**Hand-over note: teaching robot for schools**

I visited a distributor of teaching equipment that sells to schools and makers' clubs. It wants a wheeled robot kit for first programming lessons, 3,000 kits a year. Pupils build it with a screwdriver and a small spanner. Soldering and similar jobs may be done before packing.

- **Size:** it turns on the spot inside a 140 mm circle and stores under a shelf 140 mm high, leads included.
- **Mass:** 500 g at most with cells, so that small hands can lift it.
- **Payload:** 100 g of the pupils' own electronics.
- **Driving:** at least 0.3 m/s on smooth floors. It crosses 2 mm joints between mats and drives from the flat onto a 1:12 ramp with its payload.
- **Rough programs:** a sudden full-power start must not leave it on its back. It must come level again by itself.
- **Sensing:** it finds a wall between 150 and 700 mm away, anywhere from 80° left to 80° right of straight ahead.
- **Supply:** AA cells (IEC LR6, 14.5 by 50.5 mm at most), 9 V nominal, changed by hand without tools.
- **Own circuits:** at least 100 free solder points on a 2.54 mm grid, on the robot itself.
- **Add-on sensors:** at least 20 places for hobby leads with three contacts at 2.54 mm.
- **Leads:** no lead may go in the wrong way round. The robot's own leads must come off without taking it apart.
- **Surroundings:** dry classrooms, 10 to 35 °C.

**Design reasoning**

## What the classroom asks of the drive

I allow 343 g for the robot, 143 g for its cells and 100 g of payload: 586 g, or 5.7 N. A 1:12 ramp asks 5.7 × 0.083 = 0.47 N. With 0.29 N for rolling, each wheel pushes about 0.38 N.

The harder cases are the foot of the ramp, where the robot bridges a bend in the floor, and the pupil who commands full power from rest.

## A round plan with the axle across its middle

Turning on the spot inside 140 mm calls for two driven wheels on a line through the centre. A square plate inside a 122 mm circle has 74 cm² and a disc has 117 cm², so both decks are 122 mm discs of 1.6 mm FR4. The controller's front corners reach slightly further, to a 122.8 mm circle.

The wheels are 42 mm across and stand in windows in the lower disc. The gearmotors lie on that disc, which puts its top 5 mm below the axle.

The cells could lie low, between the wheels. Nine volts takes six, 87 by 50.5 mm side by side, and the only free room for them there is over the motors and under the controller. Pupils could not reach them without taking the robot apart, so they lie in an open tray on the upper deck. The price is a high centre of mass. By estimate it would lie 56 mm up and less than 2 mm ahead of the axle; a steel weight over the caster brings it to 51 mm up and 9.4 mm ahead.

Nylon standoffs set the heights. The lower ones are 30 mm, which puts the controller's underside 46 mm above the floor, over tyres that reach 42 mm. With 25 mm standoffs it would foul them. The upper ones are 20 mm and leave 7 mm under the servo.

## Keeping it off its back

A ball caster carries the front. With nothing at the rear, the caster would lift at 9.81 × 9.4 / 51 = 1.8 m/s², which a full-power start passes. A second rigid caster fails on the ramp: at its foot the two casters would carry the axle about 2 mm too high, and the tyres would spin.

So a sprung acetal plunger hangs 0.3 mm over the floor, 48 mm behind the axle, with 9 mm of travel. Its spring has 18 coils of 0.5 mm wire at 7.5 mm mean diameter, which gives 0.07 N/mm. It is fitted 8.8 mm short of its free length, so it starts at 0.62 N and ends at 1.25 N.

Tall payload has room only behind the tray, about 45 mm behind the axle. There 100 g adds 44 N mm to the 19 with which the ramp tips the robot back, and the skid alone holds only 30. So a steel bar of 40 × 12 × 20 mm stands on the chassis over the caster, 51.4 mm ahead of the axle. With its two M3 screws and nuts it weighs 76 g, and on the ramp it takes off 0.75 N × 49 mm = 37 N mm.

- **Standing on the ramp with all the payload behind the tray:** 19 + 44 − 37 = 26 N mm tip the robot back, and the preload holds 0.62 × 48 = 30 N mm.
- **At the ramp's foot, without payload:** the skid goes in 3.7 mm. Skid and caster take about 2.3 N and leave 2.5 N on the tyres. The push needed is about 0.8 N, of which the steel weight causes 0.2 N, so a friction of 0.32 is enough.
- **Full-power start:** the robot rocks back up to 11°, onto the skid's stop. There the spring gives 60 N mm against about 37 from the robot with its payload behind the tray, so on the flat it comes level again. On the 1:12 ramp the slope adds 5.7 N × 55 mm × 0.083 = 26 N mm, and the resulting 63 keep it leaning on its skid. With 15 coils the spring would start at 0.74 N and end at 1.5 N, which gives 72 N mm at the stop; the ramp's foot would then ask a friction of about 0.42. Going over the skid would take about 7 m/s², and tyres with a friction of 1 reach about 4.

## Gearmotor and wheel

A 50:1 micro gearmotor turns at 260 rpm on 6 V: π × 0.042 × 260 / 60 = 0.57 m/s. A 100:1 box would give 0.29 m/s and miss the target. The ramp asks 0.38 N × 21 mm = 0.008 N m per wheel, against a steady 0.018 N m (an estimate) and 0.071 N m stalled. The wheel's middle overhangs the gearbox by 5.9 mm, so a wheel load of up to 2.9 N puts about 6 N on the output bush and 3 N on the gearbox's middle plate; the side load that the motor's maker allows must be asked before release.

The hub is moulded in acetal and pressed on the D shaft by hand. The motor's shaft may take 30 N, so the bore grips only at a narrow waist near its mouth, where a slit lets it spring. I estimate 21 to 28 N, still to be tested. The flat carries the torque. The window leaves 1 mm outside the tyre, so a loose wheel cannot escape. The tyre is natural rubber, stretched on by 2 % and keyed between the hub's lugs.

An acetal bracket clamps each gearmotor. Its feet stand 0.4 mm clear of the disc, so its two M2 screws always pull the roof onto the motor. Two pegs 15.2 mm apart, with 0.1 mm of play, hold the wheel's toe within 0.4°.

## Looking round

Fixed rangers have narrow beams, and covering 160° would take a row of them. One infrared ranger for 100 to 800 mm on a 9 g servo covers 180°. The head weighs about 12 g at some 15 mm radius. Reaching 500°/s in 0.02 s takes about 0.001 N m, and the servo has 0.16 N m at stall. Its nylon gears are the weak link if a pupil forces the head. What force strips them is to be tested; if small hands reach it, the servo must have metal gears.

The bracket is bent from 1.5 mm aluminium. It passes 1.6 mm over the cells, and the horn passes 1.9 mm over a relief in the tray's rim.

## Six cells in one tray

The cells lie in alternating directions and are wired so that both ends of the chain come out at the same rear corner, near a slot in the deck. This costs one bridge wire along the front. Conical nickel-plated springs press on each cell with up to about 11 N, so an end wall may see 66 N. The cradles between the cells run into the end walls and brace them. How far the 1.8 mm ABS walls creep under that lasting load has still to be worked out. Hollow brass rivets form the positive contacts and hold the springs.

## How the pieces are made

At 3,000 to 6,000 a year, the small plastic parts suit single moulds. Hubs, brackets, caster and skid are acetal because they spring or slide; tray and skid guide are ABS. Their main walls have draft, except where slides form them. The only slides are those for the tray's end walls. The tyre is pressed round a loose core. The springs are coiled from wire, and the rivets are cold headed. The front weight is sawn from flat steel bar, drilled and zinc plated. The discs and the controller are routed boards, and the upper deck has solder pads. Motors, servo, ranger, ball, standoffs, connectors and screws are bought.

## Leads and power

Motors, servo, ranger and battery plug into side-entry sockets along the controller's rear edge, which can be reached with the deck on. Each plug is keyed. The wires are 26 AWG, good for 2.2 A, and the supply peaks at 1.3 A. The motor bridges carry 2 A against 0.36 A stalled. Servo and logic have separate regulators, so a stalled servo does not reset the processor. The motors are rated for 6 V, so the program must limit their duty on fresh cells.

## Building and opening it

The contacts are riveted, the leads soldered and the loop of the ranger's lead clip slit before packing. The pupil screws on the caster and the steel weight over it, then lowers each motor, bracket and wheel into its window as one unit. Standoffs, skid and controller follow. The upper deck goes on complete with tray and servo, then the head, and the five plugs last. The screws take cross tips No. 0 and No. 1, the nuts 4 and 5.5 mm spanners, so the kit's screwdriver and spanner must each have two ends. Three screws and three plugs release the deck.

## Check against the brief

- **140 mm circle:** met, 122.8 mm.
- **140 mm height:** met, about 121 mm at the ranger's lead.
- **500 g with cells:** to be weighed. The estimate is 486 g, which leaves 14 g for the pin rows' shrouds.
- **100 g payload:** met in the sums above if it is spread evenly over the deck or stands behind the tray; the steel weight is still to be tried on the ramp. All of the payload at the rear rim, 58 mm behind the axle, would tip the robot back there with 19 + 57 − 37 = 39 N mm against the skid's 30, and leave it leaning on its skid. With 15 coils the preload holds 0.74 × 48 = 36 N mm, still too little. So the deck must get a line that keeps the payload's middle within 45 mm of the axle, if the buyer agrees to it.
- **0.3 m/s:** met, 0.57 m/s free at 6 V, and about 0.55 m/s rolling, which takes 3 of each motor's 71 N mm; to be tested on tired cells.
- **2 mm joints:** to be tested. The caster cup clears the floor by 2.8 mm, and the skid's cone rides up nearly 3 mm. The caster carries about 0.85 N, mostly from the steel weight, and its ball asks about 1 N of push at a 2 mm edge.
- **1:12 ramp:** met by calculation with the payload spread evenly or behind the tray, but a loaded start on it must be gentle to keep the caster down. With the payload behind the tray, anything over about 0.1 m/s² rocks the robot back.
- **Full-power start:** met by calculation on the flat with the payload spread evenly or behind the tray; to be tested. The robot does rock back. Missed on the 1:12 ramp with the payload behind the tray, where it stays back on its skid. The skid's spring must have 15 coils instead of 18.
- **Sensing:** met, 100 to 800 mm over 90° each way.
- **AA cells, 9 V, no tools:** met for size and voltage. How easily small fingers lift the cells out, and how well the open tray holds them in a fall, is to be tested.
- **100 solder points:** met, about 130 outside the tray. The tray hides the rest of the field, and the front ones lie under the head, so they take low parts only.
- **20 sensor places:** met in number. There are 23, and the servo and the ranger use two of the signals. The motor bridges need at least four more, which would leave 17, so the processor is an ATmega2560: its 86 lines leave the bridges pins outside these rows, and 23 − 2 = 21 stay free. The pins lie under the deck, and a 14 mm plug cannot be lifted over them in the 20 mm gap, so the deck must come off first.
- **Leads not reversible:** met for the robot's own five; missed for add-on sensors, whose pin rows have no key. The two motor plugs are alike and can be swapped, so they and their sockets must be marked left and right. The pin rows must get shrouds keyed like the servo's socket; their room on the board has to be worked out, and at least 20 free places must remain. The servo's supply has no screw terminal, where bare wires could go in the wrong way round, as the servo has its own regulator.
- **Own leads off without dismantling:** met at the controller, where all five unplug; the motor and battery leads are soldered at their other ends, and the servo's is part of the servo. Whether these may stay on their units is a question for the buyer. The ranger's lead comes off whole. Its plugs are up to 4.5 mm thick, and a deck slot 6.8 mm wide would leave them only 3.1 mm beside the tray, so the slot is 9.6 mm wide and leaves 5.9 mm. The lead pulls out of the clip on the head through a 1.8 mm slit; how well that holds it while the head turns is to be tested.
- **Dry classroom:** met for dry air; nothing is sealed. Alkaline cells (−18 to 55 °C) and the ranger (−10 to 60 °C) cover 10 to 35 °C, but how warm the motor bridges and regulators run at 35 °C must be worked out.

I have not yet drawn the pin rows' shrouds, the skid's stiffer spring, the deck's payload line, the left and right marks on the motor plugs and sockets, and the controller's chips, regulators, power switch and USB socket, so the model below is still without them. They must be in before I release the kit, and the buyer must have answered on the payload line and the other leads.

design.py (build123d, millimetres) builds the pieces and their assembly, and ends with product, the parts list, where each made piece names the folder of its shop programs. Its other words: bodies: what moves as one, the first standing still; joins: how the copies of a body hold; joints: a tree, each at 0 in the pose drawn; stops: copies that meet at the end of a range; couples: gears, screws, belts and cables; rolls: how it runs on the floor; springs: their two ends; cables: drawn only; order: each copy with the way it comes from, and how far; show: about six seconds of the product at work; along: threaded on before the wire is fixed; carries: the load of its use; yearly: how many are made in a year; spec: the ratings, loads, sizes and flows of such a product; drives: what moves each axis; tools: tool points with their payload. Part 1 of 3:

FILE: design.py
"""Round two-deck wheeled robot: two gearmotors, a ball caster, a sprung tail skid, a controller and a servo-panned infrared ranger.

The robot drives toward -y; +x is its left side.
"""
from collections import namedtuple
from math import acos, asin, atan2, cos, degrees, dist, pi, radians, sin, tan

from build123d import *


UP = (Align.CENTER, Align.CENTER, Align.MIN)
DOWN = (Align.CENTER, Align.CENTER, Align.MAX)
SIDES = (-1, 1)
DRAFT = 1
SHUT_OFF = 3  # the lean of edges along which a mould's halves shut on each other
GRID = 2.54
M2_HOLE, M3_HOLE = 2.4, 3.2
M2_NUT_AF, M2_NUT_H = 4, 1.6
WASHER_D, WASHER_T = 7, 1  # insulate the M3 nuts from the boards
WAVE_D, WAVE_BORE, WAVE_T = 5, 2.2, 0.5  # keep the motor brackets' screws tight

# Stack
DISC_D, BOARD_T, ROUTER_R = 122, 1.6, 0.6
AXLE_Z = 21
MOTOR_W, MOTOR_H = 12, 10  # N20 gearmotor
LOWER_POST, UPPER_POST, POST_AF, POST_STUD = 30, 20, 5.5, 6
CHASSIS_TOP = AXLE_Z - MOTOR_H / 2
CHASSIS_Z = CHASSIS_TOP - BOARD_T
CONTROLLER_Z = CHASSIS_TOP + LOWER_POST
CONTROLLER_TOP = CONTROLLER_Z + BOARD_T
DECK_Z = CONTROLLER_TOP + UPPER_POST
DECK_TOP = DECK_Z + BOARD_T
SHORT_POST = (-28.5, -32.3)  # ends at the controller
TALL_POSTS = [(27.4, -41), (-30.5, 38.3), (34, 38.3)]  # go on to the deck
POSTS = [SHORT_POST, *TALL_POSTS]

# Chassis
WINDOW_X, WINDOW_W, WINDOW_L = 44.3, 21.4, 43.6
CHASSIS_PAIRS = [(58.3, -1.2), (42.2, -33.6), (36.8, -43), (25.4, -50.6), (19.5, -29.8), (24.7, -29.4), (24, -35.8), (19.5, -36.7),
                 (29.3, -25.5), (13.8, -20.8), (19.2, -22.8), (19.3, -16.2), (38.2, 41.3), (26.5, 50)]
CHASSIS_SINGLES = [(0, -58.2), (7.9, -22.9)]
CHASSIS_OPENING_Y, CHASSIS_OPENING = -23.4, 9.6
CHASSIS_SLOTS = [(16, -10.8, 6.4, 3.4), (16, 10.8, 6.4, 3.4)]  # x, y, length, width

# Upper deck
DECK_PAIRS = [(58.2, -1.2), (42, -33.9), (36.7, -43.6), (21.3, -33.8), (21.5, 22.8), (24.1, 28.2), (42.2, 32), (37, 41.9),
              (18.9, 48.6), (12.3, 48.6), (8.4, 48.6)]
DECK_SINGLES = [(-24.4, -30.3), (-29.4, -30.7), (24, -28.9), (30.6, -43.2), (-34, 27.4), (13.7, 20.2)]
DECK_WIDE, DECK_WIDE_D = [(-26.5, -51.4), (-13.1, 8.6), (31.6, 27.4)], 3.8
DECK_SLOT_X, DECK_SLOT_Y, DECK_SLOT_W, DECK_SLOT_L = 46.8, -4.7, 9.6, 40.8  # the ranger's plugs pass outside the tray
ARC_SLOT_R, ARC_SLOT_SPAN = 56.4, 10
ARC_SLOTS = [(16.2, 4), (149.8, 3.2)]  # degrees from straight ahead, width
PAD_D, PAD_HOLE, PAD_FIRST_Y = 2.1, 1, -49.6
PAD_BANDS = [(1, 4, 7), (8, 4, 8), (1, 4, 15), (19, 0, 15), (3, 0, 8), (1, 0, 10), (4, 5, 10)]  # rows, first and last column from the middle

# Controller
CONTROLLER_W, CONTROLLER_L, CONTROLLER_Y, CONTROLLER_R = 85, 88, -2, 3
PIN, PIN_HOLE, PIN_OUT, PIN_TAIL, PIN_GRIP = 0.64, 1, 6, 3, 0.04
SOCKET_H = 8.5
DIGITAL_X, ANALOG_X = -37.5, 23.8  # supply rows; ground lies outside, signal inside
DIGITAL_TRIPLES, DIGITAL_EIGHT, ANALOG_TRIPLES = (-22.2, -12.8, 24), 3.1, (4, 13.4)
SOCKET_X, SHIELD_SPAN = -31, 48.26  # Arduino shield spacing
SOCKETS = {10: [(SOCKET_X, -16.8)], 8: [(SOCKET_X, 7.6), (SOCKET_X + SHIELD_SPAN, -10.2)], 6: [(SOCKET_X + SHIELD_SPAN, 10.1)]}
CAN_AT, CAN_D, CAN_H = (-38.2, -32.4), 6.3, 7.7

# Every lead ends in a keyed plug at the controller's rear edge, where it goes on and off with the deck in place
Series = namedtuple("Series", "pitch margin height wall depth pocket tail pin hole proud")  # margin: beside the outer pins; tail: from the mouth to the pins' holes
PH = Series(2, 1.95, 4.8, 0.6, 6, 4.8, 6.25, 0.5, 0.75, 2)  # JST PH, side entry
XH = Series(2.5, 2.45, 6.1, 0.8, 7, 5, 9.2, PIN, PIN_HOLE, 2.8)  # JST XH, side entry
JR = Series(GRID, 2.4, 4.8, 1.1, 10, 7.5, 11.5, PIN, PIN_HOLE, 6.5)  # JR servo plug, keyed by two chamfers
PORTS = {"right motor": (PH, 2, -9.8), "servo": (JR, 3, -0.7), "left motor": (PH, 2, 8.4), "ranger": (PH, 3, 16.6), "battery": (XH, 2, 25.6)}  # series, ways, x
PORT_Y = CONTROLLER_Y + CONTROLLER_L / 2

# Gearmotor: 3 mm D shaft, 51:1 in four spur stages
MOTOR_X = 38.6  # the gearbox's face
GEARBOX_L, PLATE_T, MIDDLE_PLATE_Z = 9, 0.8, -5.3
CAN_L, CAN_WALL, END_CAP_T, TAG_X = 15, 0.5, 1.2, 3.6
SHAFT_D, SHAFT_FLAT, SHAFT_L, BUSH_D, BUSH_H = 3, 2.5, 9.3, 3.9, 0.6
FACE_HOLES, GEAR_POST = 9, (4.3, -3.3)
ARBOR_D, ARBOR_PLAY, ARBOR_ANGLE = 0.8, 0.06, 32
MOTOR_MODULE, MOTOR_STAGES = 0.15, [(15, 32), (14, 33), (13, 35), (10, 38)]  # pinion, wheel
FIRST_ARBOR = Vector(MOTOR_MODULE * sum(MOTOR_STAGES[0]) / 2, 0).rotate(Axis.Z, ARBOR_ANGLE)
THIRD_ARBOR = Vector(MOTOR_MODULE * sum(MOTOR_STAGES[2]) / 2, 0).rotate(Axis.Z, ARBOR_ANGLE + 180)
GEAR_SHIFT, PRESSURE_ANGLE = 0.4, 20

# Motor bracket
BRACKET_L, BRACKET_FRONT, BRACKET_WALL, BRACKET_ROOF, BRACKET_PLAY = 20, 2.2, 1.3, 1.8, 0.1
BRACKET_R, STOP_RIB_Y, NOTCH_PLAY = 0.6, 4.9, 0.5  # the front wall stands off the gearbox by its corners' radius, and two ribs on it are the stop
DRAW_GAP = 0.4  # under the feet: the screws draw the roof onto the motor, even one of 9.8 in a pocket that is 0.1 high
POCKET_H, POCKET_LEAD_IN = MOTOR_H - DRAW_GAP, 0.3
GRIP_RIB_D, GRIP_RIB_X, RIB_GRIP = 0.8, (-0.7, -17.5), 0.04  # ribs centre the motor and hold it while it is lowered
EAR_X, EAR_Y, EAR_D, EAR_T, NUT_GRIP = 25.7, 9.8, 7.8, 3, 0.06
PEG_X, PEG_Y, PEG_D, PEG_HOLE = 28.4, 7.6, 2.1, 2.2  # two pegs in the chassis set the wheel's toe within 0.4 degrees

# Wheel
WHEEL_X, WHEEL_ANGLE = 44.5, 38
TYRE_D, TYRE_W, TYRE_SHOULDER_R, TYRE_MOUTH_R, TYRE_GRIP = 42, 19, 18.3, 14.5, 0.8
GROOVES, GROOVE_W, GROOVE_DEPTH, GROOVE_SWING, GROOVE_PHASE, SEAM_W = 18, 2.7, 2, 1.35, 8, 0.9
HUB_D, HUB_W, HUB_FACE, HUB_WEB, HUB_BORE, HUB_RING_D = 35, 13.4, 6.4, 2.6, 21.6, 26.8
LUGS, LUG_W, LUG_SPAN, FLANGE_T, TOOTH_W = 12, 4, 8.2, 1.2, 3
BOSS_D, BOSS_END, SLIT_W, SLIT_L, HUB_ENTRY, HUB_EYE = 6.8, -4.2, 1.1, 7.6, 0.03, 1.9
WAIST_GRIP, WAIST_DEPTH = 0.08, 1.5  # the bore grips near its mouth, where the boss springs, so the wheel goes on within the gearmotor's 30 N
CROWN_D, CROWN_H = 7.4, 0.8

# Caster
CASTER_Y, CASTER_SCREW_X, BALL_D, BALL_PLAY = -52.8, 8.2, 12, 0.2
CUP_D, CUP_BOTTOM, CUP_BOSS_D, CUP_BOSS_Z, CUP_PILOT = 15.2, 2.8, 5, 7.3, 1.7
CUP_SLOT_W, CUP_SLOT_Z, CUP_LIP = 2.6, 8.5, 0.5
SEAT_D, SEAT_FLATS, SEAT_FLANGE_T, SEAT_SPIGOT_D, SEAT_H = 13.2, 12, 1.2, 8, 3.4
SEAT_GATE_FLAT = 5.4  # from the axis: one flat keys the seat, the other carries the gate, 0.8 off the cup

# Front weight: steel bar over the caster, against payload behind the tray
WEIGHT_Y, WEIGHT_SCREW_X, WEIGHT_BAR = -51.4, 15.5, (40, 12, 20)
WEIGHT_POCKET_D, WEIGHT_POCKET_H = 6, 2.4  # clear the caster screws' heads

# Tail skid. With cells and the front weight the centre of mass lies only 9.4 ahead of the axle, so a sprung plunger hangs just over the floor at the rear.
TAIL_Y, TAIL_GAP, TAIL_TRAVEL, TAIL_WALL, TAIL_PLAY = 48, 0.3, 9, 1.2, 0.25
SKID_D, SKID_SLOPE, SKID_TIP_R, SKID_HOLE, PISTON_D, PISTON_L = 11, 30, 3, 11.7, 13, 14
PISTON_FLAT, PISTON_FLAT_W = 5.9, 5  # from the axis: the gate lies on this flat, 0.8 off the guide's bore
GUIDE_H, GUIDE_SCREW_X, GUIDE_BOSS_H, GUIDE_PEG_D, GUIDE_PEG_H = PISTON_L + TAIL_TRAVEL, 10.2, 6, 6.8, 3
TAIL_WIRE, TAIL_SPRING_D, TAIL_COILS, TAIL_SPRING_FREE, TAIL_SEAT_Z = 0.5, 8, 18, 44, 3.8  # 0.07 N/mm
TAIL_SPRING_FITTED = CHASSIS_TOP + GUIDE_H - TAIL_SEAT_Z

# Cell holder: six IEC LR6 cells, 14.5 x 50.5 at most
CELLS, CELL_D = 6, 14.5
TRAY_W, TRAY_L, TRAY_H, TRAY_Y, TRAY_WALL, TRAY_SIDE, TRAY_FLOOR, TRAY_R = 91.4, 57.8, 15.4, 2.7, 1.8, 2, 1.4, 1
TRAY_SCREW_X, TRAY_WELL_D, TRAY_PAD_T, SUNK_HEAD_D, SUNK_HEAD_H = 29.4, 7.4, 2.4, 5.5, 1.65
RIDGE_H, WIRE_WAY, RECESS_D, RECESS_DEPTH = 3.5, 2.6, 9, 0.4
BRIDGE_DIP = 2.8  # the bridge wire lies along the front wall, and sinks into each cradle
RELIEF_W, RELIEF_DEPTH = 22, 1.2  # in the front rim, where the horn's arms pass
RAMP_W, RAMP_ABOVE, RAMP_WINDOW = 3, 3, (4.6, 2.2)  # a ramp leads each cell's pip onto its contact; the steel under it rises through the floor
REST_W, REST_T, PIP_D, PIP_H = 1.2, 0.9, 1.8, 0.25  # the pegs at the links' kinks: the lower is a rib, the upper strips from the core
CLIP_X, CLIP_Z, CLIP_W, CLIP_L, CLIP_T, CLIP_GRIP = 29, 7.8, 3.4, 4, 1.2, 0.2  # a fork pinches the insulation of the ranger's lead
OUTLET_X, OUTLET_Y, OUTLET_W, OUTLET_L = 42.2, 8, 2.4, 8  # the supply leads leave through the floor, over the deck's left slot
CELL_X = [(k - (CELLS - 1) / 2) * CELL_D for k in range(CELLS)]
CELL_Z = TRAY_FLOOR + CELL_D / 2
RIVET_CELLS = {-1: (0, 2, 4, 5), 1: (1, 3, 4, 5)}  # front wall, rear wall
LINK_CELLS = {-1: (1, 3), 1: (0, 2)}
END_CELLS = {-1: 5, 1: 4}
TAG_TURNS = {(-1, 0): 20, (-1, 5): 160, (1, 4): -20, (1, 5): -45}  # wall and cell: the way that the solder tag points
TAG_RING, TAG_T, TAG_W, TAG_REACH, TAG_EYE = 5.5, 0.3, 2.4, 7, 1.2
SPRING_WIRE, EYE_R, EYE_WRAP, KINK, KINK_R = 0.6, 2.35, 290, (7.8, 1.9), 1.6
EYE_FREE = 10  # degrees that the eye is wound tighter than it sits: it grips the rivet's shoulder with 8 N, metal on metal, whatever the wall creeps
COIL_R = [5, 4.8, 4.5, 4.1, 3.7, 3.4, 3.1, 3, 3, 3]  # at each half turn; the turns nest, from 10.4 free to 2 under the longest cell, at 11 N
COIL_PITCH = [0.9, 1.2, 2.4, 3, 3, 3, 3, 2.3, 0.8]
RIVET_D, RIVET_BORE, RIVET_SHOULDER, RIVET_HEAD, RIVET_HEAD_T, RIVET_ROLL, RIVET_ROLL_T = 3, 2.1, 4.1, 4.8, 0.55, 4.8, 0.45
RIVET_GRIP, RIVET_HOLE = TRAY_WALL - RECESS_DEPTH, RIVET_D + 0.2
RIVET_NECK = SPRING_WIRE - 0.04  # the head pinches the spring's eye

# Servo: 9 g class with the tall gear cover, 21-tooth spline. The horn passes 1.9 over the tray's front rim, the bracket 1.6 over the cells.
PAN_Y, PAN = -38.2, 3
SERVO_L, SERVO_W, SERVO_WALL, SERVO_AXIS = 22.8, 12.2, 0.7, 6.1
SERVO_UP, SERVO_DOWN, SERVO_CAP_Z, SERVO_SEAM_Z = 7.3, 14.6, -10.4, -1.2
SERVO_EARS, SERVO_EAR_T, SERVO_HOLES, SERVO_PLAY = 32.3, 2.5, 28.8, 0.5
COLLAR_D, COLLAR_TOP, SMALL_COLLAR_D = 11.8, 11.6, 5.6
SERVO_MID = SERVO_AXIS - SERVO_L / 2
SERVO_MODULES, SERVO_STAGES = (0.2, 0.25, 0.3, 0.4), [(9, 47), (10, 38), (8, 32), (7, 23)]  # 261:1
SERVO_PIN_X = -SERVO_MODULES[1] * sum(SERVO_STAGES[1]) / 2
SERVO_MOTOR_X = SERVO_PIN_X - SERVO_MODULES[0] * sum(SERVO_STAGES[0]) / 2
SERVO_PIN_D, SERVO_MOTOR_D, SERVO_MOTOR_L, SERVO_SHELF_T, SERVO_LEAD_Z = 1.2, 8, 11, 1, -11.8
STOP_R, STOP_W, STOP_Z = 3.4, 1.2, 6  # a tab under the output gear meets two ribs just past a quarter turn each way
SERVO_SCREWS = [(SERVO_MID + a * 10, b * 4.7) for a in SIDES for b in SIDES]
SPLINE_D, SPLINE_TEETH, SPLINE_Z, SPLINE_TOP = 4.8, 21, 12, 15.4
HORN_TOP, HORN_T, HORN_HUB_D, HORN_REACH, HORN_SCREW_X = 17.5, 1.4, 7, 15, 10.5
SERVO_SCREW_Y = [PAN_Y + SERVO_MID + s * SERVO_HOLES / 2 for s in SIDES]

# Head, from the pan axis and the horn's top
ANGLE_W, ANGLE_T, ANGLE_R, ANGLE_H, ANGLE_FRONT, ANGLE_BACK, ANGLE_CORNER = 44.6, 1.5, 1.5, 17, -8.6, 5.8, 3.2
ANGLE_CENTRE_HOLE, ANGLE_SPARE_X, RANGER_HOLE = 7, 18, 3.4
RANGER_Z, RANGER_HOLES, RANGER_EAR_D, RANGER_EAR_T = 9.5, 37, 7.5, 1.5  # GP2Y0A21 fixing holes
RANGER_W, RANGER_H, RANGER_BOX, RANGER_BAND_H, RANGER_BAND, RANGER_D, RANGER_WALL = 29.5, 13, 6.5, 8.4, 11.5, 13.5, 0.7
HOOD_H, DETECTOR_X, DETECTOR_W, EMITTER_X, EMITTER_W, LENS_D, LENS_X = 7.2, -5.2, 16.3, 10.6, 7.5, 5.8, (-9.6, 10.6)
GUSSET_L, GUSSET_H, GUSSET_T = 2.2, 3.6, 0.6
RANGER_COLLAR_D = 6.6  # the ranger screws' collars seat on the ears, between the gussets
RANGER_BOARD_Y, RANGER_BOARD_T, RANGER_TAB_W, RANGER_TAB_TOP = -3.8, 1.2, 10, 12.3
PH_W, PH_T, PH_PITCH, PH_PLUG_TOP = 8.6, 4.4, 2, 14.6  # JST PH, three ways
PH_Y = RANGER_BOARD_Y - RANGER_BOARD_T - PH_T / 2
WIRE_D, BUNDLE_D = 1.1, 2.4
P_CLIP_REACH, P_CLIP_W, P_CLIP_T = 7, 6, 0.8  # holds the lead behind the bracket, under the right ranger nut
P_CLIP_MOUTH = 1.8  # a slit in the loop, through which the lead pulls out by hand


def mirrored(points):
    return [(s * x, y) for x, y in points for s in SIDES]


def row(count, x, y):
    """Pin places of a header that lies along y."""
    return [(x, y + (k - (count - 1) / 2) * GRID) for k in range(count)]


# ---------------------------------------------------------------- boards

def make_chassis():
    with BuildPart() as chassis:
        with BuildSketch():
            Circle(DISC_D / 2)
            with Locations(*mirrored([(WINDOW_X, 0)])):
                RectangleRounded(WINDOW_W, WINDOW_L, 2 * ROUTER_R, mode=Mode.SUBTRACT)
            with Locations((0, CHASSIS_OPENING_Y)):
                RectangleRounded(CHASSIS_OPENING, CHASSIS_OPENING, ROUTER_R, mode=Mode.SUBTRACT)
            for x, y, length, width in CHASSIS_SLOTS:
                with Locations(*mirrored([(x, y)])):
                    RectangleRounded(length, width, ROUTER_R, mode=Mode.SUBTRACT)
            with Locations(*POSTS, *mirrored([*CHASSIS_PAIRS, (WEIGHT_SCREW_X, WEIGHT_Y)]), *CHASSIS_SINGLES):
                Circle(M3_HOLE / 2, mode=Mode.SUBTRACT)
            with Locations(*mirrored([(EAR_X, EAR_Y), (EAR_X, -EAR_Y), (CASTER_SCREW_X, CASTER_Y), (GUIDE_SCREW_X, TAIL_Y)])):
                Circle(M2_HOLE / 2, mode=Mode.SUBTRACT)
            with Locations(*mirrored([(PEG_X, PEG_Y), (PEG_X, -PEG_Y)])):
                Circle(PEG_HOLE / 2, mode=Mode.SUBTRACT)
            with Locations((0, TAIL_Y)):
                Circle(SKID_HOLE / 2, mode=Mode.SUBTRACT)
        extrude(amount=BOARD_T)
    return chassis.part


def deck_holes():
    return [*TALL_POSTS, *mirrored([*DECK_PAIRS, (TRAY_SCREW_X, TRAY_Y)]), *DECK_SINGLES]


def deck_pads():
    """The prototyping field: a grid that keeps clear of the fixing holes."""
    bands = [(first, last) for rows, first, last in PAD_BANDS for _ in range(rows)]
    grid = [(i * GRID, PAD_FIRST_Y + k * GRID) for k, (first, last) in enumerate(bands) for i in range(-last, last + 1) if abs(i) >= first]
    clear = [(p, M3_HOLE / 2 + 0.5) for p in deck_holes()] + [(p, DECK_WIDE_D / 2 + 0.8) for p in DECK_WIDE]
    clear += [(p, POST_AF / 2 + 0.6) for p in mirrored([(TRAY_SCREW_X, TRAY_Y)])]
    return [p for p in grid if all(dist(p, q) > r + PAD_D / 2 for q, r in clear)]


def arc_slot(width):
    """A curved slot at the deck's rim, straight ahead."""
    with BuildSketch() as slot:
        Circle(ARC_SLOT_R + width / 2)
        Circle(ARC_SLOT_R - width / 2, mode=Mode.SUBTRACT)
        spread = DISC_D * tan(radians(ARC_SLOT_SPAN / 2))
        Polygon((0, 0), (-spread, -DISC_D), (spread, -DISC_D), align=None, mode=Mode.INTERSECT)
        fillet(slot.vertices(), ROUTER_R)
    return slot.sketch


def make_deck():
    with BuildPart() as deck:
        with BuildSketch(mode=Mode.PRIVATE) as outline:
            Circle(DISC_D / 2)
            with Locations((0, PAN_Y + SERVO_MID)):
                RectangleRounded(SERVO_W + SERVO_PLAY, SERVO_L + 2 * SERVO_PLAY, ROUTER_R, mode=Mode.SUBTRACT)
                SlotCenterToCenter(SERVO_HOLES, M2_HOLE, rotation=90, mode=Mode.SUBTRACT)
            with Locations(*mirrored([(DECK_SLOT_X, DECK_SLOT_Y)])):
                RectangleRounded(DECK_SLOT_W, DECK_SLOT_L, ROUTER_R, mode=Mode.SUBTRACT)
            for angle, width in ARC_SLOTS:
                for side in SIDES:
                    add(arc_slot(width), rotation=side * angle, mode=Mode.SUBTRACT)
            with Locations(*deck_holes()):
                Circle(M3_HOLE / 2, mode=Mode.SUBTRACT)
            with Locations(*DECK_WIDE):
                Circle(DECK_WIDE_D / 2, mode=Mode.SUBTRACT)
        blank = outline.face()
        field = [Wire.make_circle(PAD_HOLE / 2, Plane((x, y, 0))) for x, y in deck_pads()]
        extrude(Face(blank.outer_wire(), [*blank.inner_wires(), *field]), amount=BOARD_T, dir=(0, 0, 1), clean=False)
    return deck.part


def header_places(count, which):
    """Middles of the three-row headers' strips; which: -1 ground, 0 supply, 1 signal."""
    if count == 8:
        return [(DIGITAL_X + which * GRID, DIGITAL_EIGHT)]
    return [(DIGITAL_X + which * GRID, y) for y in DIGITAL_TRIPLES] + [(ANALOG_X - which * GRID, y) for y in ANALOG_TRIPLES]


def ways_x(series, ways):
    return [(k - (ways - 1) / 2) * series.pitch for k in range(ways)]


def port_pins(name):
    series, ways, x = PORTS[name]
    return [(x + offset, PORT_Y - series.tail) for offset in ways_x(series, ways)]


def make_controller():
    strips = [(n, p) for n in (3, 8) for which in (-1, 0, 1) for p in header_places(n, which)]
    strips += [(n, p) for n, places in SOCKETS.items() for p in places]
    with BuildPart() as board:
        with BuildSketch():
            with Locations((0, CONTROLLER_Y)):
                RectangleRounded(CONTROLLER_W, CONTROLLER_L, CONTROLLER_R)
            with Locations(*POSTS):
                Circle(M3_HOLE / 2, mode=Mode.SUBTRACT)
            with Locations(*[pin for n, p in strips for pin in row(n, *p)]):
                Circle(PIN_HOLE / 2, mode=Mode.SUBTRACT)
            for name, (series, _, _) in PORTS.items():
                with Locations(*port_pins(name)):
                    Circle(series.hole / 2, mode=Mode.SUBTRACT)
        extrude(amount=BOARD_T)
    return board.part


# ---------------------------------------------------------------- wheels and caster

def make_hub():
    """The axis is z, outward; z = 0 is the middle of the tyre."""
    ring_r, back = HUB_RING_D / 2, -LUG_SPAN / 2
    lean = tan(radians(DRAFT))
    lug_r = (HUB_D / 2 + ring_r - 1) / 2
    with BuildPart() as hub:
        with BuildSketch(Plane.XZ) as section:
            web_z = HUB_FACE - HUB_WEB
            Polygon((0, BOSS_END), (BOSS_D / 2, BOSS_END), (BOSS_D / 2 + (web_z - BOSS_END) * lean, web_z), (HUB_BORE / 2 - (web_z - back) * lean, web_z),
                    (HUB_BORE / 2, back), (ring_r + back * lean, back), (ring_r, -FLANGE_T / 2), (HUB_D / 2, -FLANGE_T / 2), (HUB_D / 2, FLANGE_T / 2),
                    (ring_r, FLANGE_T / 2), (ring_r - HUB_FACE * lean, HUB_FACE), (0, HUB_FACE), align=None)
            fillet(section.vertices().group_by(Axis.Y)[-1].sort_by(Axis.X)[-1], 1)
            fillet(section.vertices().filter_by_position(Axis.Y, web_z - 0.1, web_z + 0.1), 0.8)
        revolve(axis=Axis.Z)
        with Locations((0, 0, HUB_FACE)):
            Cone(CROWN_D / 2, CROWN_D / 2 - CROWN_H, CROWN_H, align=UP)
        fillet(hub.edges().sort_by(Axis.Z)[-1], 1)
        for side, start in ((1, 180 / LUGS), (-1, 0)):  # two staggered rows of lugs drive the tyre
            with BuildSketch(Plane.XY.offset(side * FLANGE_T / 2)):
                with PolarLocations(lug_r - 0.1, LUGS, start):
                    RectangleRounded(HUB_D / 2 - ring_r + 0.9, LUG_W, 0.8)
            extrude(amount=(LUG_SPAN - FLANGE_T) / 2, dir=(0, 0, side), taper=DRAFT)
        with BuildSketch(Plane.XY.offset(back)):  # encoder teeth
            with PolarLocations((HUB_BORE / 2 + ring_r) / 2 - 0.1, LUGS):
                Rectangle(ring_r - HUB_BORE / 2 - 0.3, TOOTH_W)
        extrude(amount=HUB_W - HUB_FACE + back, dir=(0, 0, -1), taper=DRAFT)
        with BuildSketch(Plane.XY.offset(BOSS_END)):  # the bore for the 3 mm D shaft, down to the shoulder that stops it
            add(d_section(SHAFT_D + HUB_ENTRY, SHAFT_FLAT + HUB_ENTRY))
        extrude(amount=MOTOR_X + SHAFT_L - WHEEL_X - BOSS_END, mode=Mode.SUBTRACT)
        with BuildSketch(Plane.XZ):  # its waist runs out at the boss's draft, so that it strips off the core pin
            bore_r, waist_r, waist_z = (SHAFT_D + HUB_ENTRY) / 2, (SHAFT_D - WAIST_GRIP) / 2, BOSS_END + WAIST_DEPTH
            Polygon((bore_r, BOSS_END), (BOSS_D / 2, waist_z), (bore_r, waist_z + (bore_r - waist_r) / lean), (waist_r, waist_z), align=None)
        revolve(axis=Axis.Z)
        Cylinder(HUB_EYE / 2, HUB_FACE + CROWN_H, align=UP, mode=Mode.SUBTRACT)
        with BuildSketch(Plane.XY.offset(HUB_FACE + CROWN_H)):  # the slit lets the bore spring
            Rectangle(SLIT_L, SLIT_W, align=(Align.MIN, Align.CENTER))
        extrude(amount=-HUB_W, taper=-DRAFT / 2, mode=Mode.SUBTRACT)
        with Locations((0, 0, BOSS_END)):  # lead-in
            Cone(SHAFT_D / 2 + 0.4, SHAFT_D / 2 - 0.7, 1.1, align=UP, mode=Mode.SUBTRACT)
    return hub.part


def d_section(d, over_flat):
    with BuildSketch() as section:
        Circle(d / 2)
        with Locations((d / 2 - over_flat, 0)):
            Rectangle(d, d, align=(Align.MAX, Align.CENTER), mode=Mode.SUBTRACT)
    return section.sketch


def tyre_section(crown_r, shoulder_r, round_w):
    """Half a cross-section through the tyre, with its two lips and the channel for the hub's lugs."""
    half, lip_r, lugs, channel_r = TYRE_W / 2, HUB_RING_D / 2 + 0.1, LUG_SPAN / 2, (HUB_D - TYRE_GRIP) / 2
    with BuildSketch(Plane.XZ) as section:
        with BuildLine():
            Polyline((shoulder_r, half), (TYRE_MOUTH_R, half), (lip_r, lugs), (channel_r, lugs), (channel_r, -lugs), (lip_r, -lugs),
                     (TYRE_MOUTH_R, -half), (shoulder_r, -half))
            Line((crown_r, round_w - half), (crown_r, half - round_w))
            for side in SIDES:
                Bezier((crown_r, side * (half - round_w)), (crown_r, side * (half - 0.7)), (shoulder_r, side * half))
        make_face()
    return section.sketch


def make_tyre():
    with BuildSketch(Plane.YZ) as groove:  # one wave across the tread
        wave = [(-0.3, -TYRE_W / 2 - 0.5), (-1, -0.29 * TYRE_W), (0, 0), (1, 0.29 * TYRE_W), (0.3, TYRE_W / 2 + 0.5)]
        with BuildLine():
            flanks = [Spline(*[(a * GROOVE_SWING + s * GROOVE_W / 2, z) for a, z in wave]) for s in SIDES]
            for end in (0, 1):
                Line(flanks[0] @ end, flanks[1] @ end)
        make_face()
    cutter = extrude(groove.sketch.moved(Pos(TYRE_MOUTH_R + 2, 0, 0)), amount=6, dir=(1, 0, 0))
    carcass = revolve(tyre_section(TYRE_D / 2 - GROOVE_DEPTH, TYRE_SHOULDER_R - 0.4, 2), Axis.Z)
    cutter -= [carcass, Cylinder(TYRE_D, SEAM_W)]  # a thin web along the mould's parting line crosses the grooves
    with BuildPart() as tyre:
        revolve(tyre_section(TYRE_D / 2, TYRE_SHOULDER_R, 5), Axis.Z)
        with PolarLocations(0, GROOVES, GROOVE_PHASE):
            add(cutter, mode=Mode.SUBTRACT)
        for side, start in ((1, 0), (-1, 180 / LUGS)):  # keys between the hub's lugs
            with BuildSketch(Plane.XY.offset(side * (FLANGE_T / 2 + 0.1))):
                with PolarLocations(HUB_D / 2 - 0.4, LUGS, start):
                    Trapezoid(LUG_W + 1, 2, 75, rotation=90)
            extrude(amount=side * LUG_SPAN / 2)
    return tyre.part


def make_motor_bracket():
    """x points out along the axle from the gearbox's face; the feet lie on z = 0."""
    inside, height, axle = MOTOR_W / 2 + BRACKET_PLAY, POCKET_H + BRACKET_ROOF, POCKET_H - MOTOR_H / 2
    foot, nut_r = inside + POCKET_H * tan(radians(DRAFT / 2)), (M2_NUT_AF - NUT_GRIP) / 2
    ears, notch = [(EAR_X - MOTOR_X, s * EAR_Y) for s in SIDES], BOSS_D + 2 * NOTCH_PLAY
    with BuildPart() as pocket:  # for the gearbox; its flat sides take the torque
        with BuildSketch(Plane.XY.offset(POCKET_H)):
            with Locations((BRACKET_R, 0)):
                Rectangle(GEARBOX_L + BRACKET_PLAY + BRACKET_R, 2 * inside, align=(Align.MAX, Align.CENTER))
        extrude(amount=-POCKET_H, taper=-DRAFT / 2)
        fillet(pocket.edges().filter_by(lambda e: e.center().Z > 1 and e.center().X > -GEARBOX_L), BRACKET_R)
    with BuildPart() as bracket:
        with BuildSketch(Plane.YZ):
            Trapezoid(2 * (inside + BRACKET_WALL), height, 90 - DRAFT / 2, align=(Align.CENTER, Align.MIN))
        extrude(amount=BRACKET_L, both=True)
        with BuildSketch(Plane.XZ):  # the open ends lean
            with Locations((BRACKET_FRONT, 0)):
                Trapezoid(BRACKET_L + BRACKET_FRONT, height, 90 - SHUT_OFF, align=(Align.MAX, Align.MIN))
        extrude(amount=MOTOR_W, both=True, mode=Mode.INTERSECT)
        fillet(bracket.edges().group_by(Axis.Z)[-1].filter_by(Axis.X), 1)
        with BuildSketch():
            with Locations((EAR_X - MOTOR_X, 0)):
                SlotCenterToCenter(2 * EAR_Y, EAR_D, rotation=90)
        extrude(amount=EAR_T, taper=DRAFT)
        fillet(bracket.edges().filter_by(Axis.X).filter_by_position(Axis.Z, EAR_T - 0.1, EAR_T + 0.1), BRACKET_R)
        add(pocket.part, mode=Mode.SUBTRACT)
        with BuildSketch(Plane.YZ.offset(-GEARBOX_L / 2)):  # cradle for the can; its corners stop the gearbox
            knee = POCKET_H - 2.4
            Polygon((-foot, 0), (foot, 0), (inside + 0.02, knee), (3.6, POCKET_H), (-3.6, POCKET_H), (-inside - 0.02, knee), align=None)
        extrude(amount=-BRACKET_L, mode=Mode.SUBTRACT)
        with BuildSketch(Plane.XY.offset(POCKET_LEAD_IN)):
            with Locations((BRACKET_R, 0)):
                RectangleRounded(2 * BRACKET_L, 2 * inside, BRACKET_R, align=(Align.MAX, Align.CENTER))
        extrude(amount=-POCKET_LEAD_IN, taper=-45, mode=Mode.SUBTRACT)
        with Locations(*[(x, s * (MOTOR_W / 2 - RIB_GRIP + GRIP_RIB_D / 2), 2) for x in GRIP_RIB_X for s in SIDES]):
            Cylinder(GRIP_RIB_D / 2, POCKET_H - 2, align=UP)
            Cone(0.1, GRIP_RIB_D / 2, 1, align=DOWN)
        with Locations(*[(BRACKET_PLAY + BRACKET_R, s * STOP_RIB_Y, 2) for s in SIDES]):
            Cylinder(BRACKET_R, POCKET_H - 1, align=UP)
            Cone(0.1, BRACKET_R, 1, align=DOWN)
        with BuildSketch(Plane.YZ.offset(-1)):  # notch for the shaft's bush and the hub's boss
            with Locations((0, axle)):
                Circle(notch / 2)
                Trapezoid(notch + 2 * axle * tan(radians(SHUT_OFF)), axle, 90 - SHUT_OFF, align=(Align.CENTER, Align.MAX))
        extrude(amount=BRACKET_FRONT + 2, mode=Mode.SUBTRACT)
        with BuildSketch(Plane.XY.offset(EAR_T)):  # the nuts are pressed in
            with Locations(*ears):
                RegularPolygon(nut_r, 6, major_radius=False)
        extrude(amount=-M2_NUT_H, mode=Mode.SUBTRACT)
        with BuildSketch(Plane.XY.offset(EAR_T - POCKET_LEAD_IN)):
            with Locations(*ears):
                RegularPolygon(nut_r, 6, major_radius=False)
        extrude(amount=POCKET_LEAD_IN, taper=-45, mode=Mode.SUBTRACT)
        with BuildSketch(Plane.XY.offset(EAR_T)):  # their way past the blend at the ear's root
            with Locations(*ears):
                RegularPolygon(nut_r + POCKET_LEAD_IN, 6, major_radius=False)
        extrude(amount=BRACKET_R, mode=Mode.SUBTRACT)
        with Locations(*ears):
            Cylinder(M2_HOLE / 2, EAR_T, align=UP, mode=Mode.SUBTRACT)
        with Locations(*[(PEG_X - MOTOR_X, s * PEG_Y) for s in SIDES]):
            Cylinder(PEG_D / 2, DRAW_GAP + BOARD_T - 0.2, align=DOWN)
        chamfer(bracket.edges().group_by(Axis.Z)[0], POCKET_LEAD_IN)
    return bracket.part


def seat_section(play, z):
    """The flats leave wall round the caster's screws."""
    with BuildSketch(Plane.XY.offset(z)) as section:
        Circle(SEAT_D / 2 + play)
        Rectangle(SEAT_FLATS + 2 * play, CUP_D, mode=Mode.INTERSECT)
    return section.sketch


def cup_slots():
    """Four windows in the cup's wall; their edges lean."""
    with BuildPart() as slots:
        with BuildSketch(Plane.XY.offset(CUP_SLOT_Z)):
            with PolarLocations(CUP_D / 2 - 1, 4, 45):
                Rectangle(4, CUP_SLOT_W)
        extrude(amount=CHASSIS_Z - CUP_SLOT_Z, taper=-SHUT_OFF)
    return slots.part


def make_caster_cup():
    """z = 0 is the floor."""
    inside, lean = BALL_D / 2 + BALL_PLAY, tan(radians(DRAFT / 2))
    depth, slots = CHASSIS_Z - CUP_BOTTOM, cup_slots()
    with BuildPart() as cup:
        with Locations((0, 0, CUP_BOTTOM)):
            Cone(CUP_D / 2 - depth * lean, CUP_D / 2, depth, align=UP)
        fillet(cup.edges().sort_by(Axis.Z)[0], 1.2)
        with BuildSketch(Plane.XY.offset(CHASSIS_Z)):
            SlotCenterToCenter(2 * CASTER_SCREW_X, CUP_BOSS_D)
        extrude(amount=CHASSIS_Z - CUP_BOSS_Z, dir=(0, 0, -1), taper=DRAFT)
        with BuildSketch(Plane.XZ):  # the bowl leaves the ball its play down to the lip, whose mouth is 0.8 narrower than the ball
            lip = CUP_BOTTOM + CUP_LIP
            mouth = (inside ** 2 - (BALL_D / 2 - lip) ** 2) ** 0.5
            with BuildLine():
                Polyline((mouth, lip), (mouth, 0), (0, 0), (0, CHASSIS_Z), (inside + 0.08, CHASSIS_Z), (inside, BALL_D / 2))
                RadiusArc((inside, BALL_D / 2), (mouth, lip), inside)
            make_face()
        revolve(axis=Axis.Z, mode=Mode.SUBTRACT)
        extrude(seat_section(BALL_PLAY, CHASSIS_Z), amount=-SEAT_FLANGE_T, mode=Mode.SUBTRACT)
        add(slots, mode=Mode.SUBTRACT)
        with Locations(*[(s * CASTER_SCREW_X, 0, CUP_BOSS_Z) for s in SIDES]):
            Cylinder(CUP_PILOT / 2, depth, align=UP, mode=Mode.SUBTRACT)
            with Locations((0, 0, CHASSIS_Z - CUP_BOSS_Z)):  # lead-in
                Cone(CUP_PILOT / 2, CUP_PILOT / 2 + 0.3, 0.3, align=DOWN, mode=Mode.SUBTRACT)
    return cup.part


def make_caster_seat():
    """Takes the ball's thrust; z = 0 lies against the chassis."""
    with BuildPart() as seat:
        extrude(seat_section(0, 0), amount=-SEAT_FLANGE_T)
        split(bisect_by=Plane.YZ.offset(SEAT_GATE_FLAT), keep=Keep.BOTTOM)
        with Locations((0, 0, -SEAT_FLANGE_T)):
            Cylinder(SEAT_SPIGOT_D / 2, SEAT_H - SEAT_FLANGE_T, align=DOWN)
        with Locations((0, 0, BALL_D / 2 - BALL_PLAY - CHASSIS_Z)):  # the ball bears at its top only
            Sphere(BALL_D / 2 + BALL_PLAY, rotation=(0, 90, 0), mode=Mode.SUBTRACT)
    return seat.part


def make_ball():
    with BuildPart() as ball:
        Sphere(BALL_D / 2)
    return ball.part


def make_front_weight():
    """z = 0 lies on the chassis."""
    with BuildPart() as weight:
        Box(*WEIGHT_BAR, align=UP)
        chamfer(weight.edges(), 0.5)
        with Locations(*mirrored([(WEIGHT_SCREW_X, 0)])):
            Cylinder(M3_HOLE / 2, WEIGHT_BAR[2], align=UP, mode=Mode.SUBTRACT)
        with Locations(*mirrored([(CASTER_SCREW_X, CASTER_Y - WEIGHT_Y)])):
            Cylinder(WEIGHT_POCKET_D / 2, WEIGHT_POCKET_H, align=UP, mode=Mode.SUBTRACT)
    return weight.part


def make_tail_skid():
    """A hollow plunger whose shoulder rests on the chassis; its cone rides up edges of 3 mm. z = 0 is the floor."""
    lean, slope, top = tan(radians(DRAFT / 2)), radians(SKID_SLOPE), CHASSIS_TOP + PISTON_L
    nose_r, head_r = SKID_D / 2 - CHASSIS_Z * lean, PISTON_D / 2 - PISTON_L * lean
    bore_r, step = nose_r - TAIL_WALL, CHASSIS_TOP + TAIL_WALL
    blend = (SKID_TIP_R * sin(slope), TAIL_GAP + SKID_TIP_R * (1 - cos(slope)))
    outside = [blend, (nose_r, blend[1] + (nose_r - blend[0]) * tan(slope)), (SKID_D / 2, CHASSIS_TOP), (PISTON_D / 2, CHASSIS_TOP), (head_r, top - 0.6), (head_r - 0.3, top)]
    inside = [(head_r - TAIL_WALL + 0.1, top), (head_r - TAIL_WALL - 0.05, step + 1), (bore_r + 0.15, step), (bore_r, TAIL_SEAT_Z),
              (bore_r - 1.2, TAIL_SEAT_Z), (1, TAIL_GAP + 1.6), (0, TAIL_GAP + 1.6)]
    with BuildPart() as skid:
        with BuildSketch(Plane.XZ):
            with BuildLine():
                TangentArc((0, TAIL_GAP), blend, tangent=(1, 0))
                Polyline(*outside, *inside, (0, TAIL_GAP))
            make_face()
        revolve(axis=Axis.Z)
        with BuildSketch(Plane.XZ):  # the wall follows the flat
            back, middle = PISTON_FLAT - TAIL_WALL, PISTON_FLAT - TAIL_WALL / 2
            Polygon((back - PISTON_L * lean, step), (middle, step), (middle, top), (back, top), align=None)
        extrude(amount=PISTON_FLAT_W / 2, both=True)
        with BuildSketch(Plane.XZ):
            Polygon((PISTON_FLAT, CHASSIS_TOP), (PISTON_D, CHASSIS_TOP), (PISTON_D, top), (PISTON_FLAT - PISTON_L * lean, top), align=None)
        extrude(amount=PISTON_D / 2, both=True, mode=Mode.SUBTRACT)
    return skid.part


def make_tail_guide():
    """Guides the skid's piston; the roof seats the spring and stops the piston. z = 0 lies on the chassis."""
    lean = tan(radians(DRAFT / 2))
    top, peg_r, peg_z = GUIDE_H + TAIL_WALL, GUIDE_PEG_D / 2, GUIDE_H - GUIDE_PEG_H
    mouth_r = (PISTON_D + TAIL_PLAY) / 2 + TAIL_TRAVEL * lean
    roof_r = mouth_r - GUIDE_H * lean
    with BuildPart() as guide:
        with BuildSketch():
            SlotCenterToCenter(2 * GUIDE_SCREW_X, CUP_BOSS_D)
            Circle(mouth_r + TAIL_WALL / 2, mode=Mode.SUBTRACT)
        extrude(amount=GUIDE_BOSS_H, taper=DRAFT)
        with BuildSketch(Plane.XZ) as section:
            Polygon((mouth_r + 0.3, 0), (mouth_r + TAIL_WALL, 0), (roof_r + TAIL_WALL, top), (peg_r - 1, top), (peg_r - 1.6, peg_z + TAIL_WALL), (0, peg_z + TAIL_WALL),
                    (0, peg_z), (peg_r - 0.6, peg_z), (peg_r, GUIDE_H), (roof_r, GUIDE_H), (mouth_r, 0.3), align=None)
            fillet(section.vertices().group_by(Axis.Y)[-1].sort_by(Axis.X)[-1], 1)
        revolve(axis=Axis.Z)
        with Locations(*mirrored([(GUIDE_SCREW_X, 0)])):
            Cylinder(CUP_PILOT / 2, GUIDE_BOSS_H, align=UP, mode=Mode.SUBTRACT)
            Cone(CUP_PILOT / 2 + 0.3, CUP_PILOT / 2, 0.3, align=UP, mode=Mode.SUBTRACT)
    return guide.part


def make_tail_spring():
    with BuildPart() as spring:
        Cylinder(TAIL_SPRING_D / 2, TAIL_SPRING_FITTED, align=UP)
        Hole(TAIL_SPRING_D / 2 - TAIL_WIRE)
    return spring.part


# ---------------------------------------------------------------- cell holder

def tag_under(wall, cell):
    return TAG_T if (wall, cell) in TAG_TURNS else 0


def plus_contacts():
    return [(wall, cell) for wall in SIDES for cell in RIVET_CELLS[wall] if cell != END_CELLS[wall]]


def ramp_steel(wall, cell):
    """The room under a ramp, from its window in the floor. Its back is the tray's wall; on its other three sides the mould's halves shut."""
    width, depth = RAMP_WINDOW
    back = (CELL_X[cell], wall * (TRAY_L / 2 - TRAY_WALL + 0.14), 0)
    with BuildPart() as steel:
        with BuildSketch():
            with Locations(back):
                Rectangle(width, 2 * depth)
        extrude(amount=CELL_Z + RAMP_ABOVE, taper=SHUT_OFF)
        split(bisect_by=Plane(back, z_dir=(0, -wall, -tan(radians(DRAFT / 2)))))
    return steel.part


def make_tray():
    inner_l, lean = TRAY_L - 2 * TRAY_WALL, tan(radians(DRAFT / 2))
    ridges = [x + CELL_D / 2 for x in CELL_X[:-1]]
    screws = mirrored([(TRAY_SCREW_X, 0)])
    with BuildPart() as coring:  # the ridges are cored from below
        with BuildSketch(Plane.XZ.offset(inner_l / 2)):
            with Locations(*[(x, 0) for x in ridges]):
                Trapezoid(6, RIDGE_H - 0.7, 48, align=(Align.CENTER, Align.MIN))
        extrude(amount=WIRE_WAY + TRAY_WALL - inner_l)
        with Locations(*screws):
            Box(CELL_D, TRAY_WELL_D + 2.4, TRAY_H, mode=Mode.SUBTRACT)
    blades = [ramp_steel(*contact) for contact in plus_contacts()]
    with BuildPart() as tray:
        with BuildSketch(Plane.XZ):  # the end walls stand square, since slides form them
            Trapezoid(TRAY_W, TRAY_H, 90 - DRAFT / 2, rotation=180, align=(Align.CENTER, Align.MAX))
        extrude(amount=TRAY_L / 2, both=True)
        fillet(tray.edges().filter_by(lambda e: abs(e.tangent_at().Z) > 0.9), TRAY_R)
        with BuildSketch(Plane.XY.offset(TRAY_FLOOR)):
            Rectangle(TRAY_W - 2 * TRAY_SIDE - 2 * TRAY_H * lean, inner_l - 2 * (CELL_Z - TRAY_FLOOR) * lean)
        extrude(amount=TRAY_H, taper=-DRAFT / 2, mode=Mode.SUBTRACT)
        fillet(tray.edges(Select.LAST).filter_by_position(Axis.Z, TRAY_FLOOR - 0.1, TRAY_H - 1), 0.5)
        with BuildSketch(Plane.XZ.offset(-inner_l / 2 - 0.2)):  # cradles; they run into both end walls and brace them against the springs
            with Locations((0, TRAY_FLOOR)):
                Rectangle((CELLS - 1) * CELL_D, RIDGE_H, align=(Align.CENTER, Align.MIN))
            with Locations(*[(x, CELL_Z - 0.15) for x in CELL_X]):
                Circle(CELL_D / 2 + 0.15, mode=Mode.SUBTRACT)
        extrude(amount=inner_l + 0.4)
        with BuildSketch(Plane.XY.offset(TRAY_FLOOR)):  # way for the tags and leads at the rear
            with Locations((ridges[-1], inner_l / 2 - (CELL_Z - TRAY_FLOOR) * lean)):
                Rectangle(CELL_D, WIRE_WAY, align=(Align.CENTER, Align.MAX))
        extrude(amount=CELL_Z, taper=-DRAFT / 2, mode=Mode.SUBTRACT)
        with Locations(*[(x, y, TRAY_PAD_T) for x, y in screws]):
            Cone(TRAY_WELL_D / 2, TRAY_WELL_D / 2 + 0.2, RIDGE_H, align=UP, mode=Mode.SUBTRACT)
            CounterSinkHole(M3_HOLE / 2, SUNK_HEAD_D / 2 + 0.4, TRAY_PAD_T, 90)
        for wall, cell in plus_contacts():
            face, rise = inner_l / 2 + 0.05, RIVET_NECK + RIVET_HEAD_T + tag_under(wall, cell) - 0.1
            foot, crest = CELL_Z + RAMP_ABOVE, TRAY_H - RELIEF_DEPTH
            with BuildSketch(Plane.YZ.offset(CELL_X[cell])):
                Polygon(*[(wall * y, z) for y, z in [(face + 0.3, foot), (face + 0.3, crest), (face, crest), (face - rise, foot + 0.3), (face - rise, foot)]][::wall], align=None)
            extrude(amount=RAMP_W / 2, both=True)
        add(blades, mode=Mode.SUBTRACT)
        for wall, cells in LINK_CELLS.items():  # a rib under each link's kink clocks it
            sag = KINK[1] - KINK_R
            with BuildSketch(Plane.XY.offset(CELL_Z + (sag - 0.35 if wall > 0 else -sag - 0.5))):
                with Locations(*[(CELL_X[k] + KINK[0], wall * inner_l / 2) for k in cells]):
                    Rectangle(REST_W, 2 * REST_T)
            extrude(amount=-(CELL_Z - TRAY_FLOOR), taper=-DRAFT / 2)
        add(coring.part, mode=Mode.SUBTRACT)
        with Locations(Plane.XZ.offset(-inner_l / 2 - PIP_H)):
            with Locations(*[(CELL_X[k] + x, CELL_Z + z) for k in LINK_CELLS[1] for x, z in (KINK, (1.4 * CELL_D, -0.4))]):
                Cone(PIP_D / 2, PIP_D / 2 - 2 * PIP_H, 2 * PIP_H, align=UP)
        for wall, cells in RIVET_CELLS.items():
            for cell in cells:
                with Locations(Plane((CELL_X[cell], wall * TRAY_L / 2, CELL_Z), x_dir=(1, 0, 0), z_dir=(0, wall, 0))):
                    CounterBoreHole(RIVET_HOLE / 2, RECESS_D / 2, RECESS_DEPTH + tag_under(wall, cell), TRAY_WALL + 0.5)
        with BuildSketch(Plane.XZ.offset(TRAY_L / 2)):
            with Locations((0, TRAY_H)):
                Trapezoid(RELIEF_W, RELIEF_DEPTH, 45, rotation=180, align=(Align.CENTER, Align.MIN))
        extrude(amount=-TRAY_WALL - 0.1, mode=Mode.SUBTRACT)
        with BuildSketch():
            with Locations((OUTLET_X, OUTLET_Y)):
                RectangleRounded(OUTLET_W, OUTLET_L, 0.8)
        extrude(amount=RIDGE_H, mode=Mode.SUBTRACT)
        with BuildSketch(Plane.YZ.offset(CLIP_X)):
            gap = (BUNDLE_D - CLIP_GRIP) / 2
            finger = [(0, gap), (CLIP_L - 0.8, gap + 0.04), (CLIP_L, gap + 0.5), (CLIP_L, gap + CLIP_T), (0, gap + CLIP_T + 0.1)]
            for side in SIDES:
                Polygon(*[(-TRAY_L / 2 - out, CLIP_Z + side * z) for out, z in finger][::-side], align=None)
        extrude(amount=CLIP_W / 2, both=True)
    return tray.part

def link_path():
    """Moves of the link spring from the end of its eye: (length,) is straight, (degrees, radius, pitch) a bend, left if positive."""
    def cross_tangent(a, b, radii, turn):
        span = dist(a, b)
        return degrees(atan2(b[1] - a[1], b[0] - a[0]) + turn * asin(radii / span)) % 360, (span ** 2 - radii ** 2) ** 0.5

    down, first = cross_tangent((CELL_D, 0), KINK, EYE_R + KINK_R, 1)
    up, second = cross_tangent(KINK, (0, 0), KINK_R + COIL_R[0], -1)
    heading = down - EYE_WRAP
    start = Vector(CELL_D, 0) + Vector(EYE_R, 0).rotate(Axis.Z, heading - 90)
    return start, heading, [(EYE_WRAP, EYE_R, 0), (first,), (up - down, KINK_R, 0), (second,), *coil_moves()]


def end_path():
    """The end spring: its eye lies in the middle of the coil."""
    wrap = EYE_WRAP - 60
    return Vector(EYE_R, 0).rotate(Axis.Z, -wrap), 90 - wrap, [(wrap, EYE_R, 0), (180, (EYE_R + COIL_R[0]) / 2, 0), *coil_moves()]


def coil_moves():
    return [(180, (a + b) / 2, pitch) for a, b, pitch in zip(COIL_R, COIL_R[1:], COIL_PITCH)]


def wire_form(start, heading, moves):
    """Spring wire along its moves; z = 0 is the wall that it lies on."""
    at, points = start + Vector(0, 0, SPRING_WIRE / 2), []
    for move in moves:
        ahead = Vector(1, 0).rotate(Axis.Z, heading)
        if len(move) == 1:
            steps = round(move[0])
            points += [at + ahead * move[0] * k / steps for k in range(steps)]
            at += ahead * move[0]
            continue
        angle, radius, pitch = move
        arm = ahead.rotate(Axis.Z, -90 if angle > 0 else 90) * radius
        steps = round(radians(abs(angle)) * radius)
        arc = [at - arm + arm.rotate(Axis.Z, angle * k / steps) + Vector(0, 0, pitch * angle / 360 * k / steps) for k in range(steps + 1)]
        points, at, heading = points + arc[:-1], arc[-1], heading + angle
    with BuildPart() as wire:
        with BuildLine() as path:
            Spline(*points, at)
        with BuildSketch(Plane(path.line @ 0, z_dir=path.line % 0)):
            Circle(SPRING_WIRE / 2)
        sweep(binormal=path.edge().moved(Pos(0, 0, CELL_D)))
    return wire.part


def make_link_spring():
    return wire_form(*link_path())


def make_end_spring():
    return wire_form(*end_path())


def rivet_head():
    """Outline of the contact from the shank round to the axis; z = 0 lies on the wall."""
    top = RIVET_NECK + RIVET_HEAD_T
    return [(RIVET_D / 2, 0), (RIVET_SHOULDER / 2 - 0.1, 0), (RIVET_SHOULDER / 2, 0.2), (RIVET_SHOULDER / 2, RIVET_NECK), (RIVET_HEAD / 2, RIVET_NECK),
            (RIVET_HEAD / 2, RIVET_NECK + 0.2), (1.7, top - 0.1), (1, top), (0, top), (0, 0.2), (RIVET_BORE / 2, 0)]


def make_contact_rivet():
    """As set: the hollow end is rolled over outside the wall."""
    end = -RIVET_GRIP - RIVET_ROLL_T
    with BuildPart() as rivet:
        with BuildSketch(Plane.XZ) as section:
            Polygon(*rivet_head(), (RIVET_BORE / 2, end), (RIVET_ROLL / 2, end), (RIVET_ROLL / 2, -RIVET_GRIP), (RIVET_D / 2, -RIVET_GRIP), align=None)
            fillet(section.vertices().group_by(Axis.Y)[0], 0.35)
        revolve(axis=Axis.Z)
    return rivet.part


def make_solder_tag():
    with BuildPart() as tag:
        with BuildSketch():
            Circle(TAG_RING / 2)
            with Locations((TAG_REACH / 2, 0)):
                SlotCenterToCenter(TAG_REACH, TAG_W)
            Circle(M3_HOLE / 2, mode=Mode.SUBTRACT)
            with Locations((TAG_REACH, 0)):
                Circle(TAG_EYE / 2, mode=Mode.SUBTRACT)
        extrude(amount=TAG_T)
    return tag.part


# ---------------------------------------------------------------- head

def make_sensor_bracket():
    """z = 0 lies on the horn, the pan axis is z."""
    back = ANGLE_BACK + ANGLE_T
    with BuildPart() as bracket:
        with BuildSketch(Plane.YZ) as section:
            Polygon((ANGLE_FRONT, 0), (back, 0), (back, ANGLE_H), (ANGLE_BACK, ANGLE_H), (ANGLE_BACK, ANGLE_T), (ANGLE_FRONT, ANGLE_T), align=None)
            fillet(section.vertices().sort_by_distance((back, 0, 0))[0], ANGLE_R + ANGLE_T)
            fillet(section.vertices().sort_by_distance((ANGLE_BACK, ANGLE_T, 0))[0], ANGLE_R)
        extrude(amount=ANGLE_W / 2, both=True)
        chamfer(bracket.edges().filter_by(Axis.Z).group_by(Axis.Y)[0] + bracket.edges().filter_by(Axis.Y).group_by(Axis.Z)[-1], ANGLE_CORNER)
        with Locations((0, 0, ANGLE_T)):
            Hole(ANGLE_CENTRE_HOLE / 2, ANGLE_T)
            with Locations(*mirrored([(HORN_SCREW_X, 0)])):
                Hole(M2_HOLE / 2, ANGLE_T)
            with Locations(*mirrored([(ANGLE_SPARE_X, 0)])):
                Hole(M3_HOLE / 2, ANGLE_T)
        with Locations(Plane.XZ.offset(-ANGLE_BACK)):
            with Locations(*mirrored([(RANGER_HOLES / 2, RANGER_Z)])):
                Hole(RANGER_HOLE / 2, ANGLE_T)
    return bracket.part


def make_ranger_case():
    """The back lies on y = 0, the lenses look along -y."""
    wall = RANGER_WALL
    with BuildPart() as case:
        with BuildSketch(Plane.XZ):
            Rectangle(RANGER_W, RANGER_H)
        extrude(amount=RANGER_BOX)
        with BuildSketch(Plane.XZ):
            Rectangle(RANGER_W, RANGER_BAND_H)
        extrude(amount=RANGER_BAND)
        with BuildSketch(Plane.XZ):
            SlotCenterToCenter(RANGER_HOLES, RANGER_EAR_D)
            with Locations(*mirrored([(RANGER_HOLES / 2, 0)])):
                Circle(M3_HOLE / 2, mode=Mode.SUBTRACT)
        extrude(amount=RANGER_EAR_T)
        for z in (-RANGER_EAR_D / 2, RANGER_EAR_D / 2 - GUSSET_T):  # gussets along the ears' edges
            with BuildSketch(Plane.XY.offset(z)):
                for side in SIDES:
                    Polygon(*[(side * (RANGER_W / 2 + x), -RANGER_EAR_T - y) for x, y in ((0, 0), (0, GUSSET_H), (GUSSET_L, 0))][::side], align=None)
            extrude(amount=GUSSET_T)
        with BuildSketch(Plane.XZ.offset(RANGER_BAND)):  # hoods
            with Locations((DETECTOR_X, 0)):
                Rectangle(DETECTOR_W, HOOD_H)
                Rectangle(DETECTOR_W - 2 * wall, HOOD_H - 2 * wall, mode=Mode.SUBTRACT)
            with Locations((EMITTER_X, 0)):
                Rectangle(EMITTER_W, HOOD_H)
                Circle(LENS_D / 2 + 0.2, mode=Mode.SUBTRACT)
        extrude(amount=RANGER_D - RANGER_BAND)
        with BuildSketch(Plane.XZ):  # room for the board
            Rectangle(RANGER_W - 2 * wall, RANGER_H - 2 * wall)
        extrude(amount=RANGER_BOARD_T - RANGER_BOARD_Y, mode=Mode.SUBTRACT)
        with BuildSketch(Plane.XZ):  # two light paths with a wall between them
            with Locations(*[(x, 0) for x in LENS_X]):
                Circle(LENS_D / 2)
        extrude(amount=RANGER_BAND, mode=Mode.SUBTRACT)
        with Locations((0, RANGER_BOARD_Y, RANGER_BAND_H / 2)):  # notch for the board's tab and the socket
            Box(RANGER_TAB_W + 0.2, RANGER_BOX, RANGER_H, align=(Align.CENTER, Align.MAX, Align.MIN), mode=Mode.SUBTRACT)
    return case.part


def make_ranger_board():
    with BuildPart() as board:
        with BuildSketch(Plane.XZ.offset(-RANGER_BOARD_Y)):
            Rectangle(RANGER_W - 2 * RANGER_WALL, RANGER_H - 2 * RANGER_WALL)
            RectangleRounded(RANGER_TAB_W, RANGER_TAB_TOP, 0.5, align=(Align.CENTER, Align.MIN))
        extrude(amount=RANGER_BOARD_T)
        with BuildSketch(Plane.XZ.offset(RANGER_BOARD_T - RANGER_BOARD_Y)):  # detector and emitter
            with Locations((LENS_X[0], 0)):
                Rectangle(4.4, 3)
            with Locations((LENS_X[1], 0)):
                Circle(1.5)
        extrude(amount=1.6)
        with BuildSketch(Plane.XZ.offset(-RANGER_BOARD_Y)):  # signal processor
            Rectangle(9, 4.4)
        extrude(amount=-1.5)
    return board.part


def make_ranger_lens():
    """The axis is z; the rim ends at z = 0."""
    with BuildPart() as lens:
        with BuildSketch(Plane.XZ):
            with BuildLine():
                Polyline((0, 1.5), (0, -RANGER_WALL), (LENS_D / 2, -RANGER_WALL), (LENS_D / 2, 0))
                TangentArc((0, 1.5), (LENS_D / 2, 0), tangent=(1, 0))
            make_face()
        revolve(axis=Axis.Z)
    return lens.part
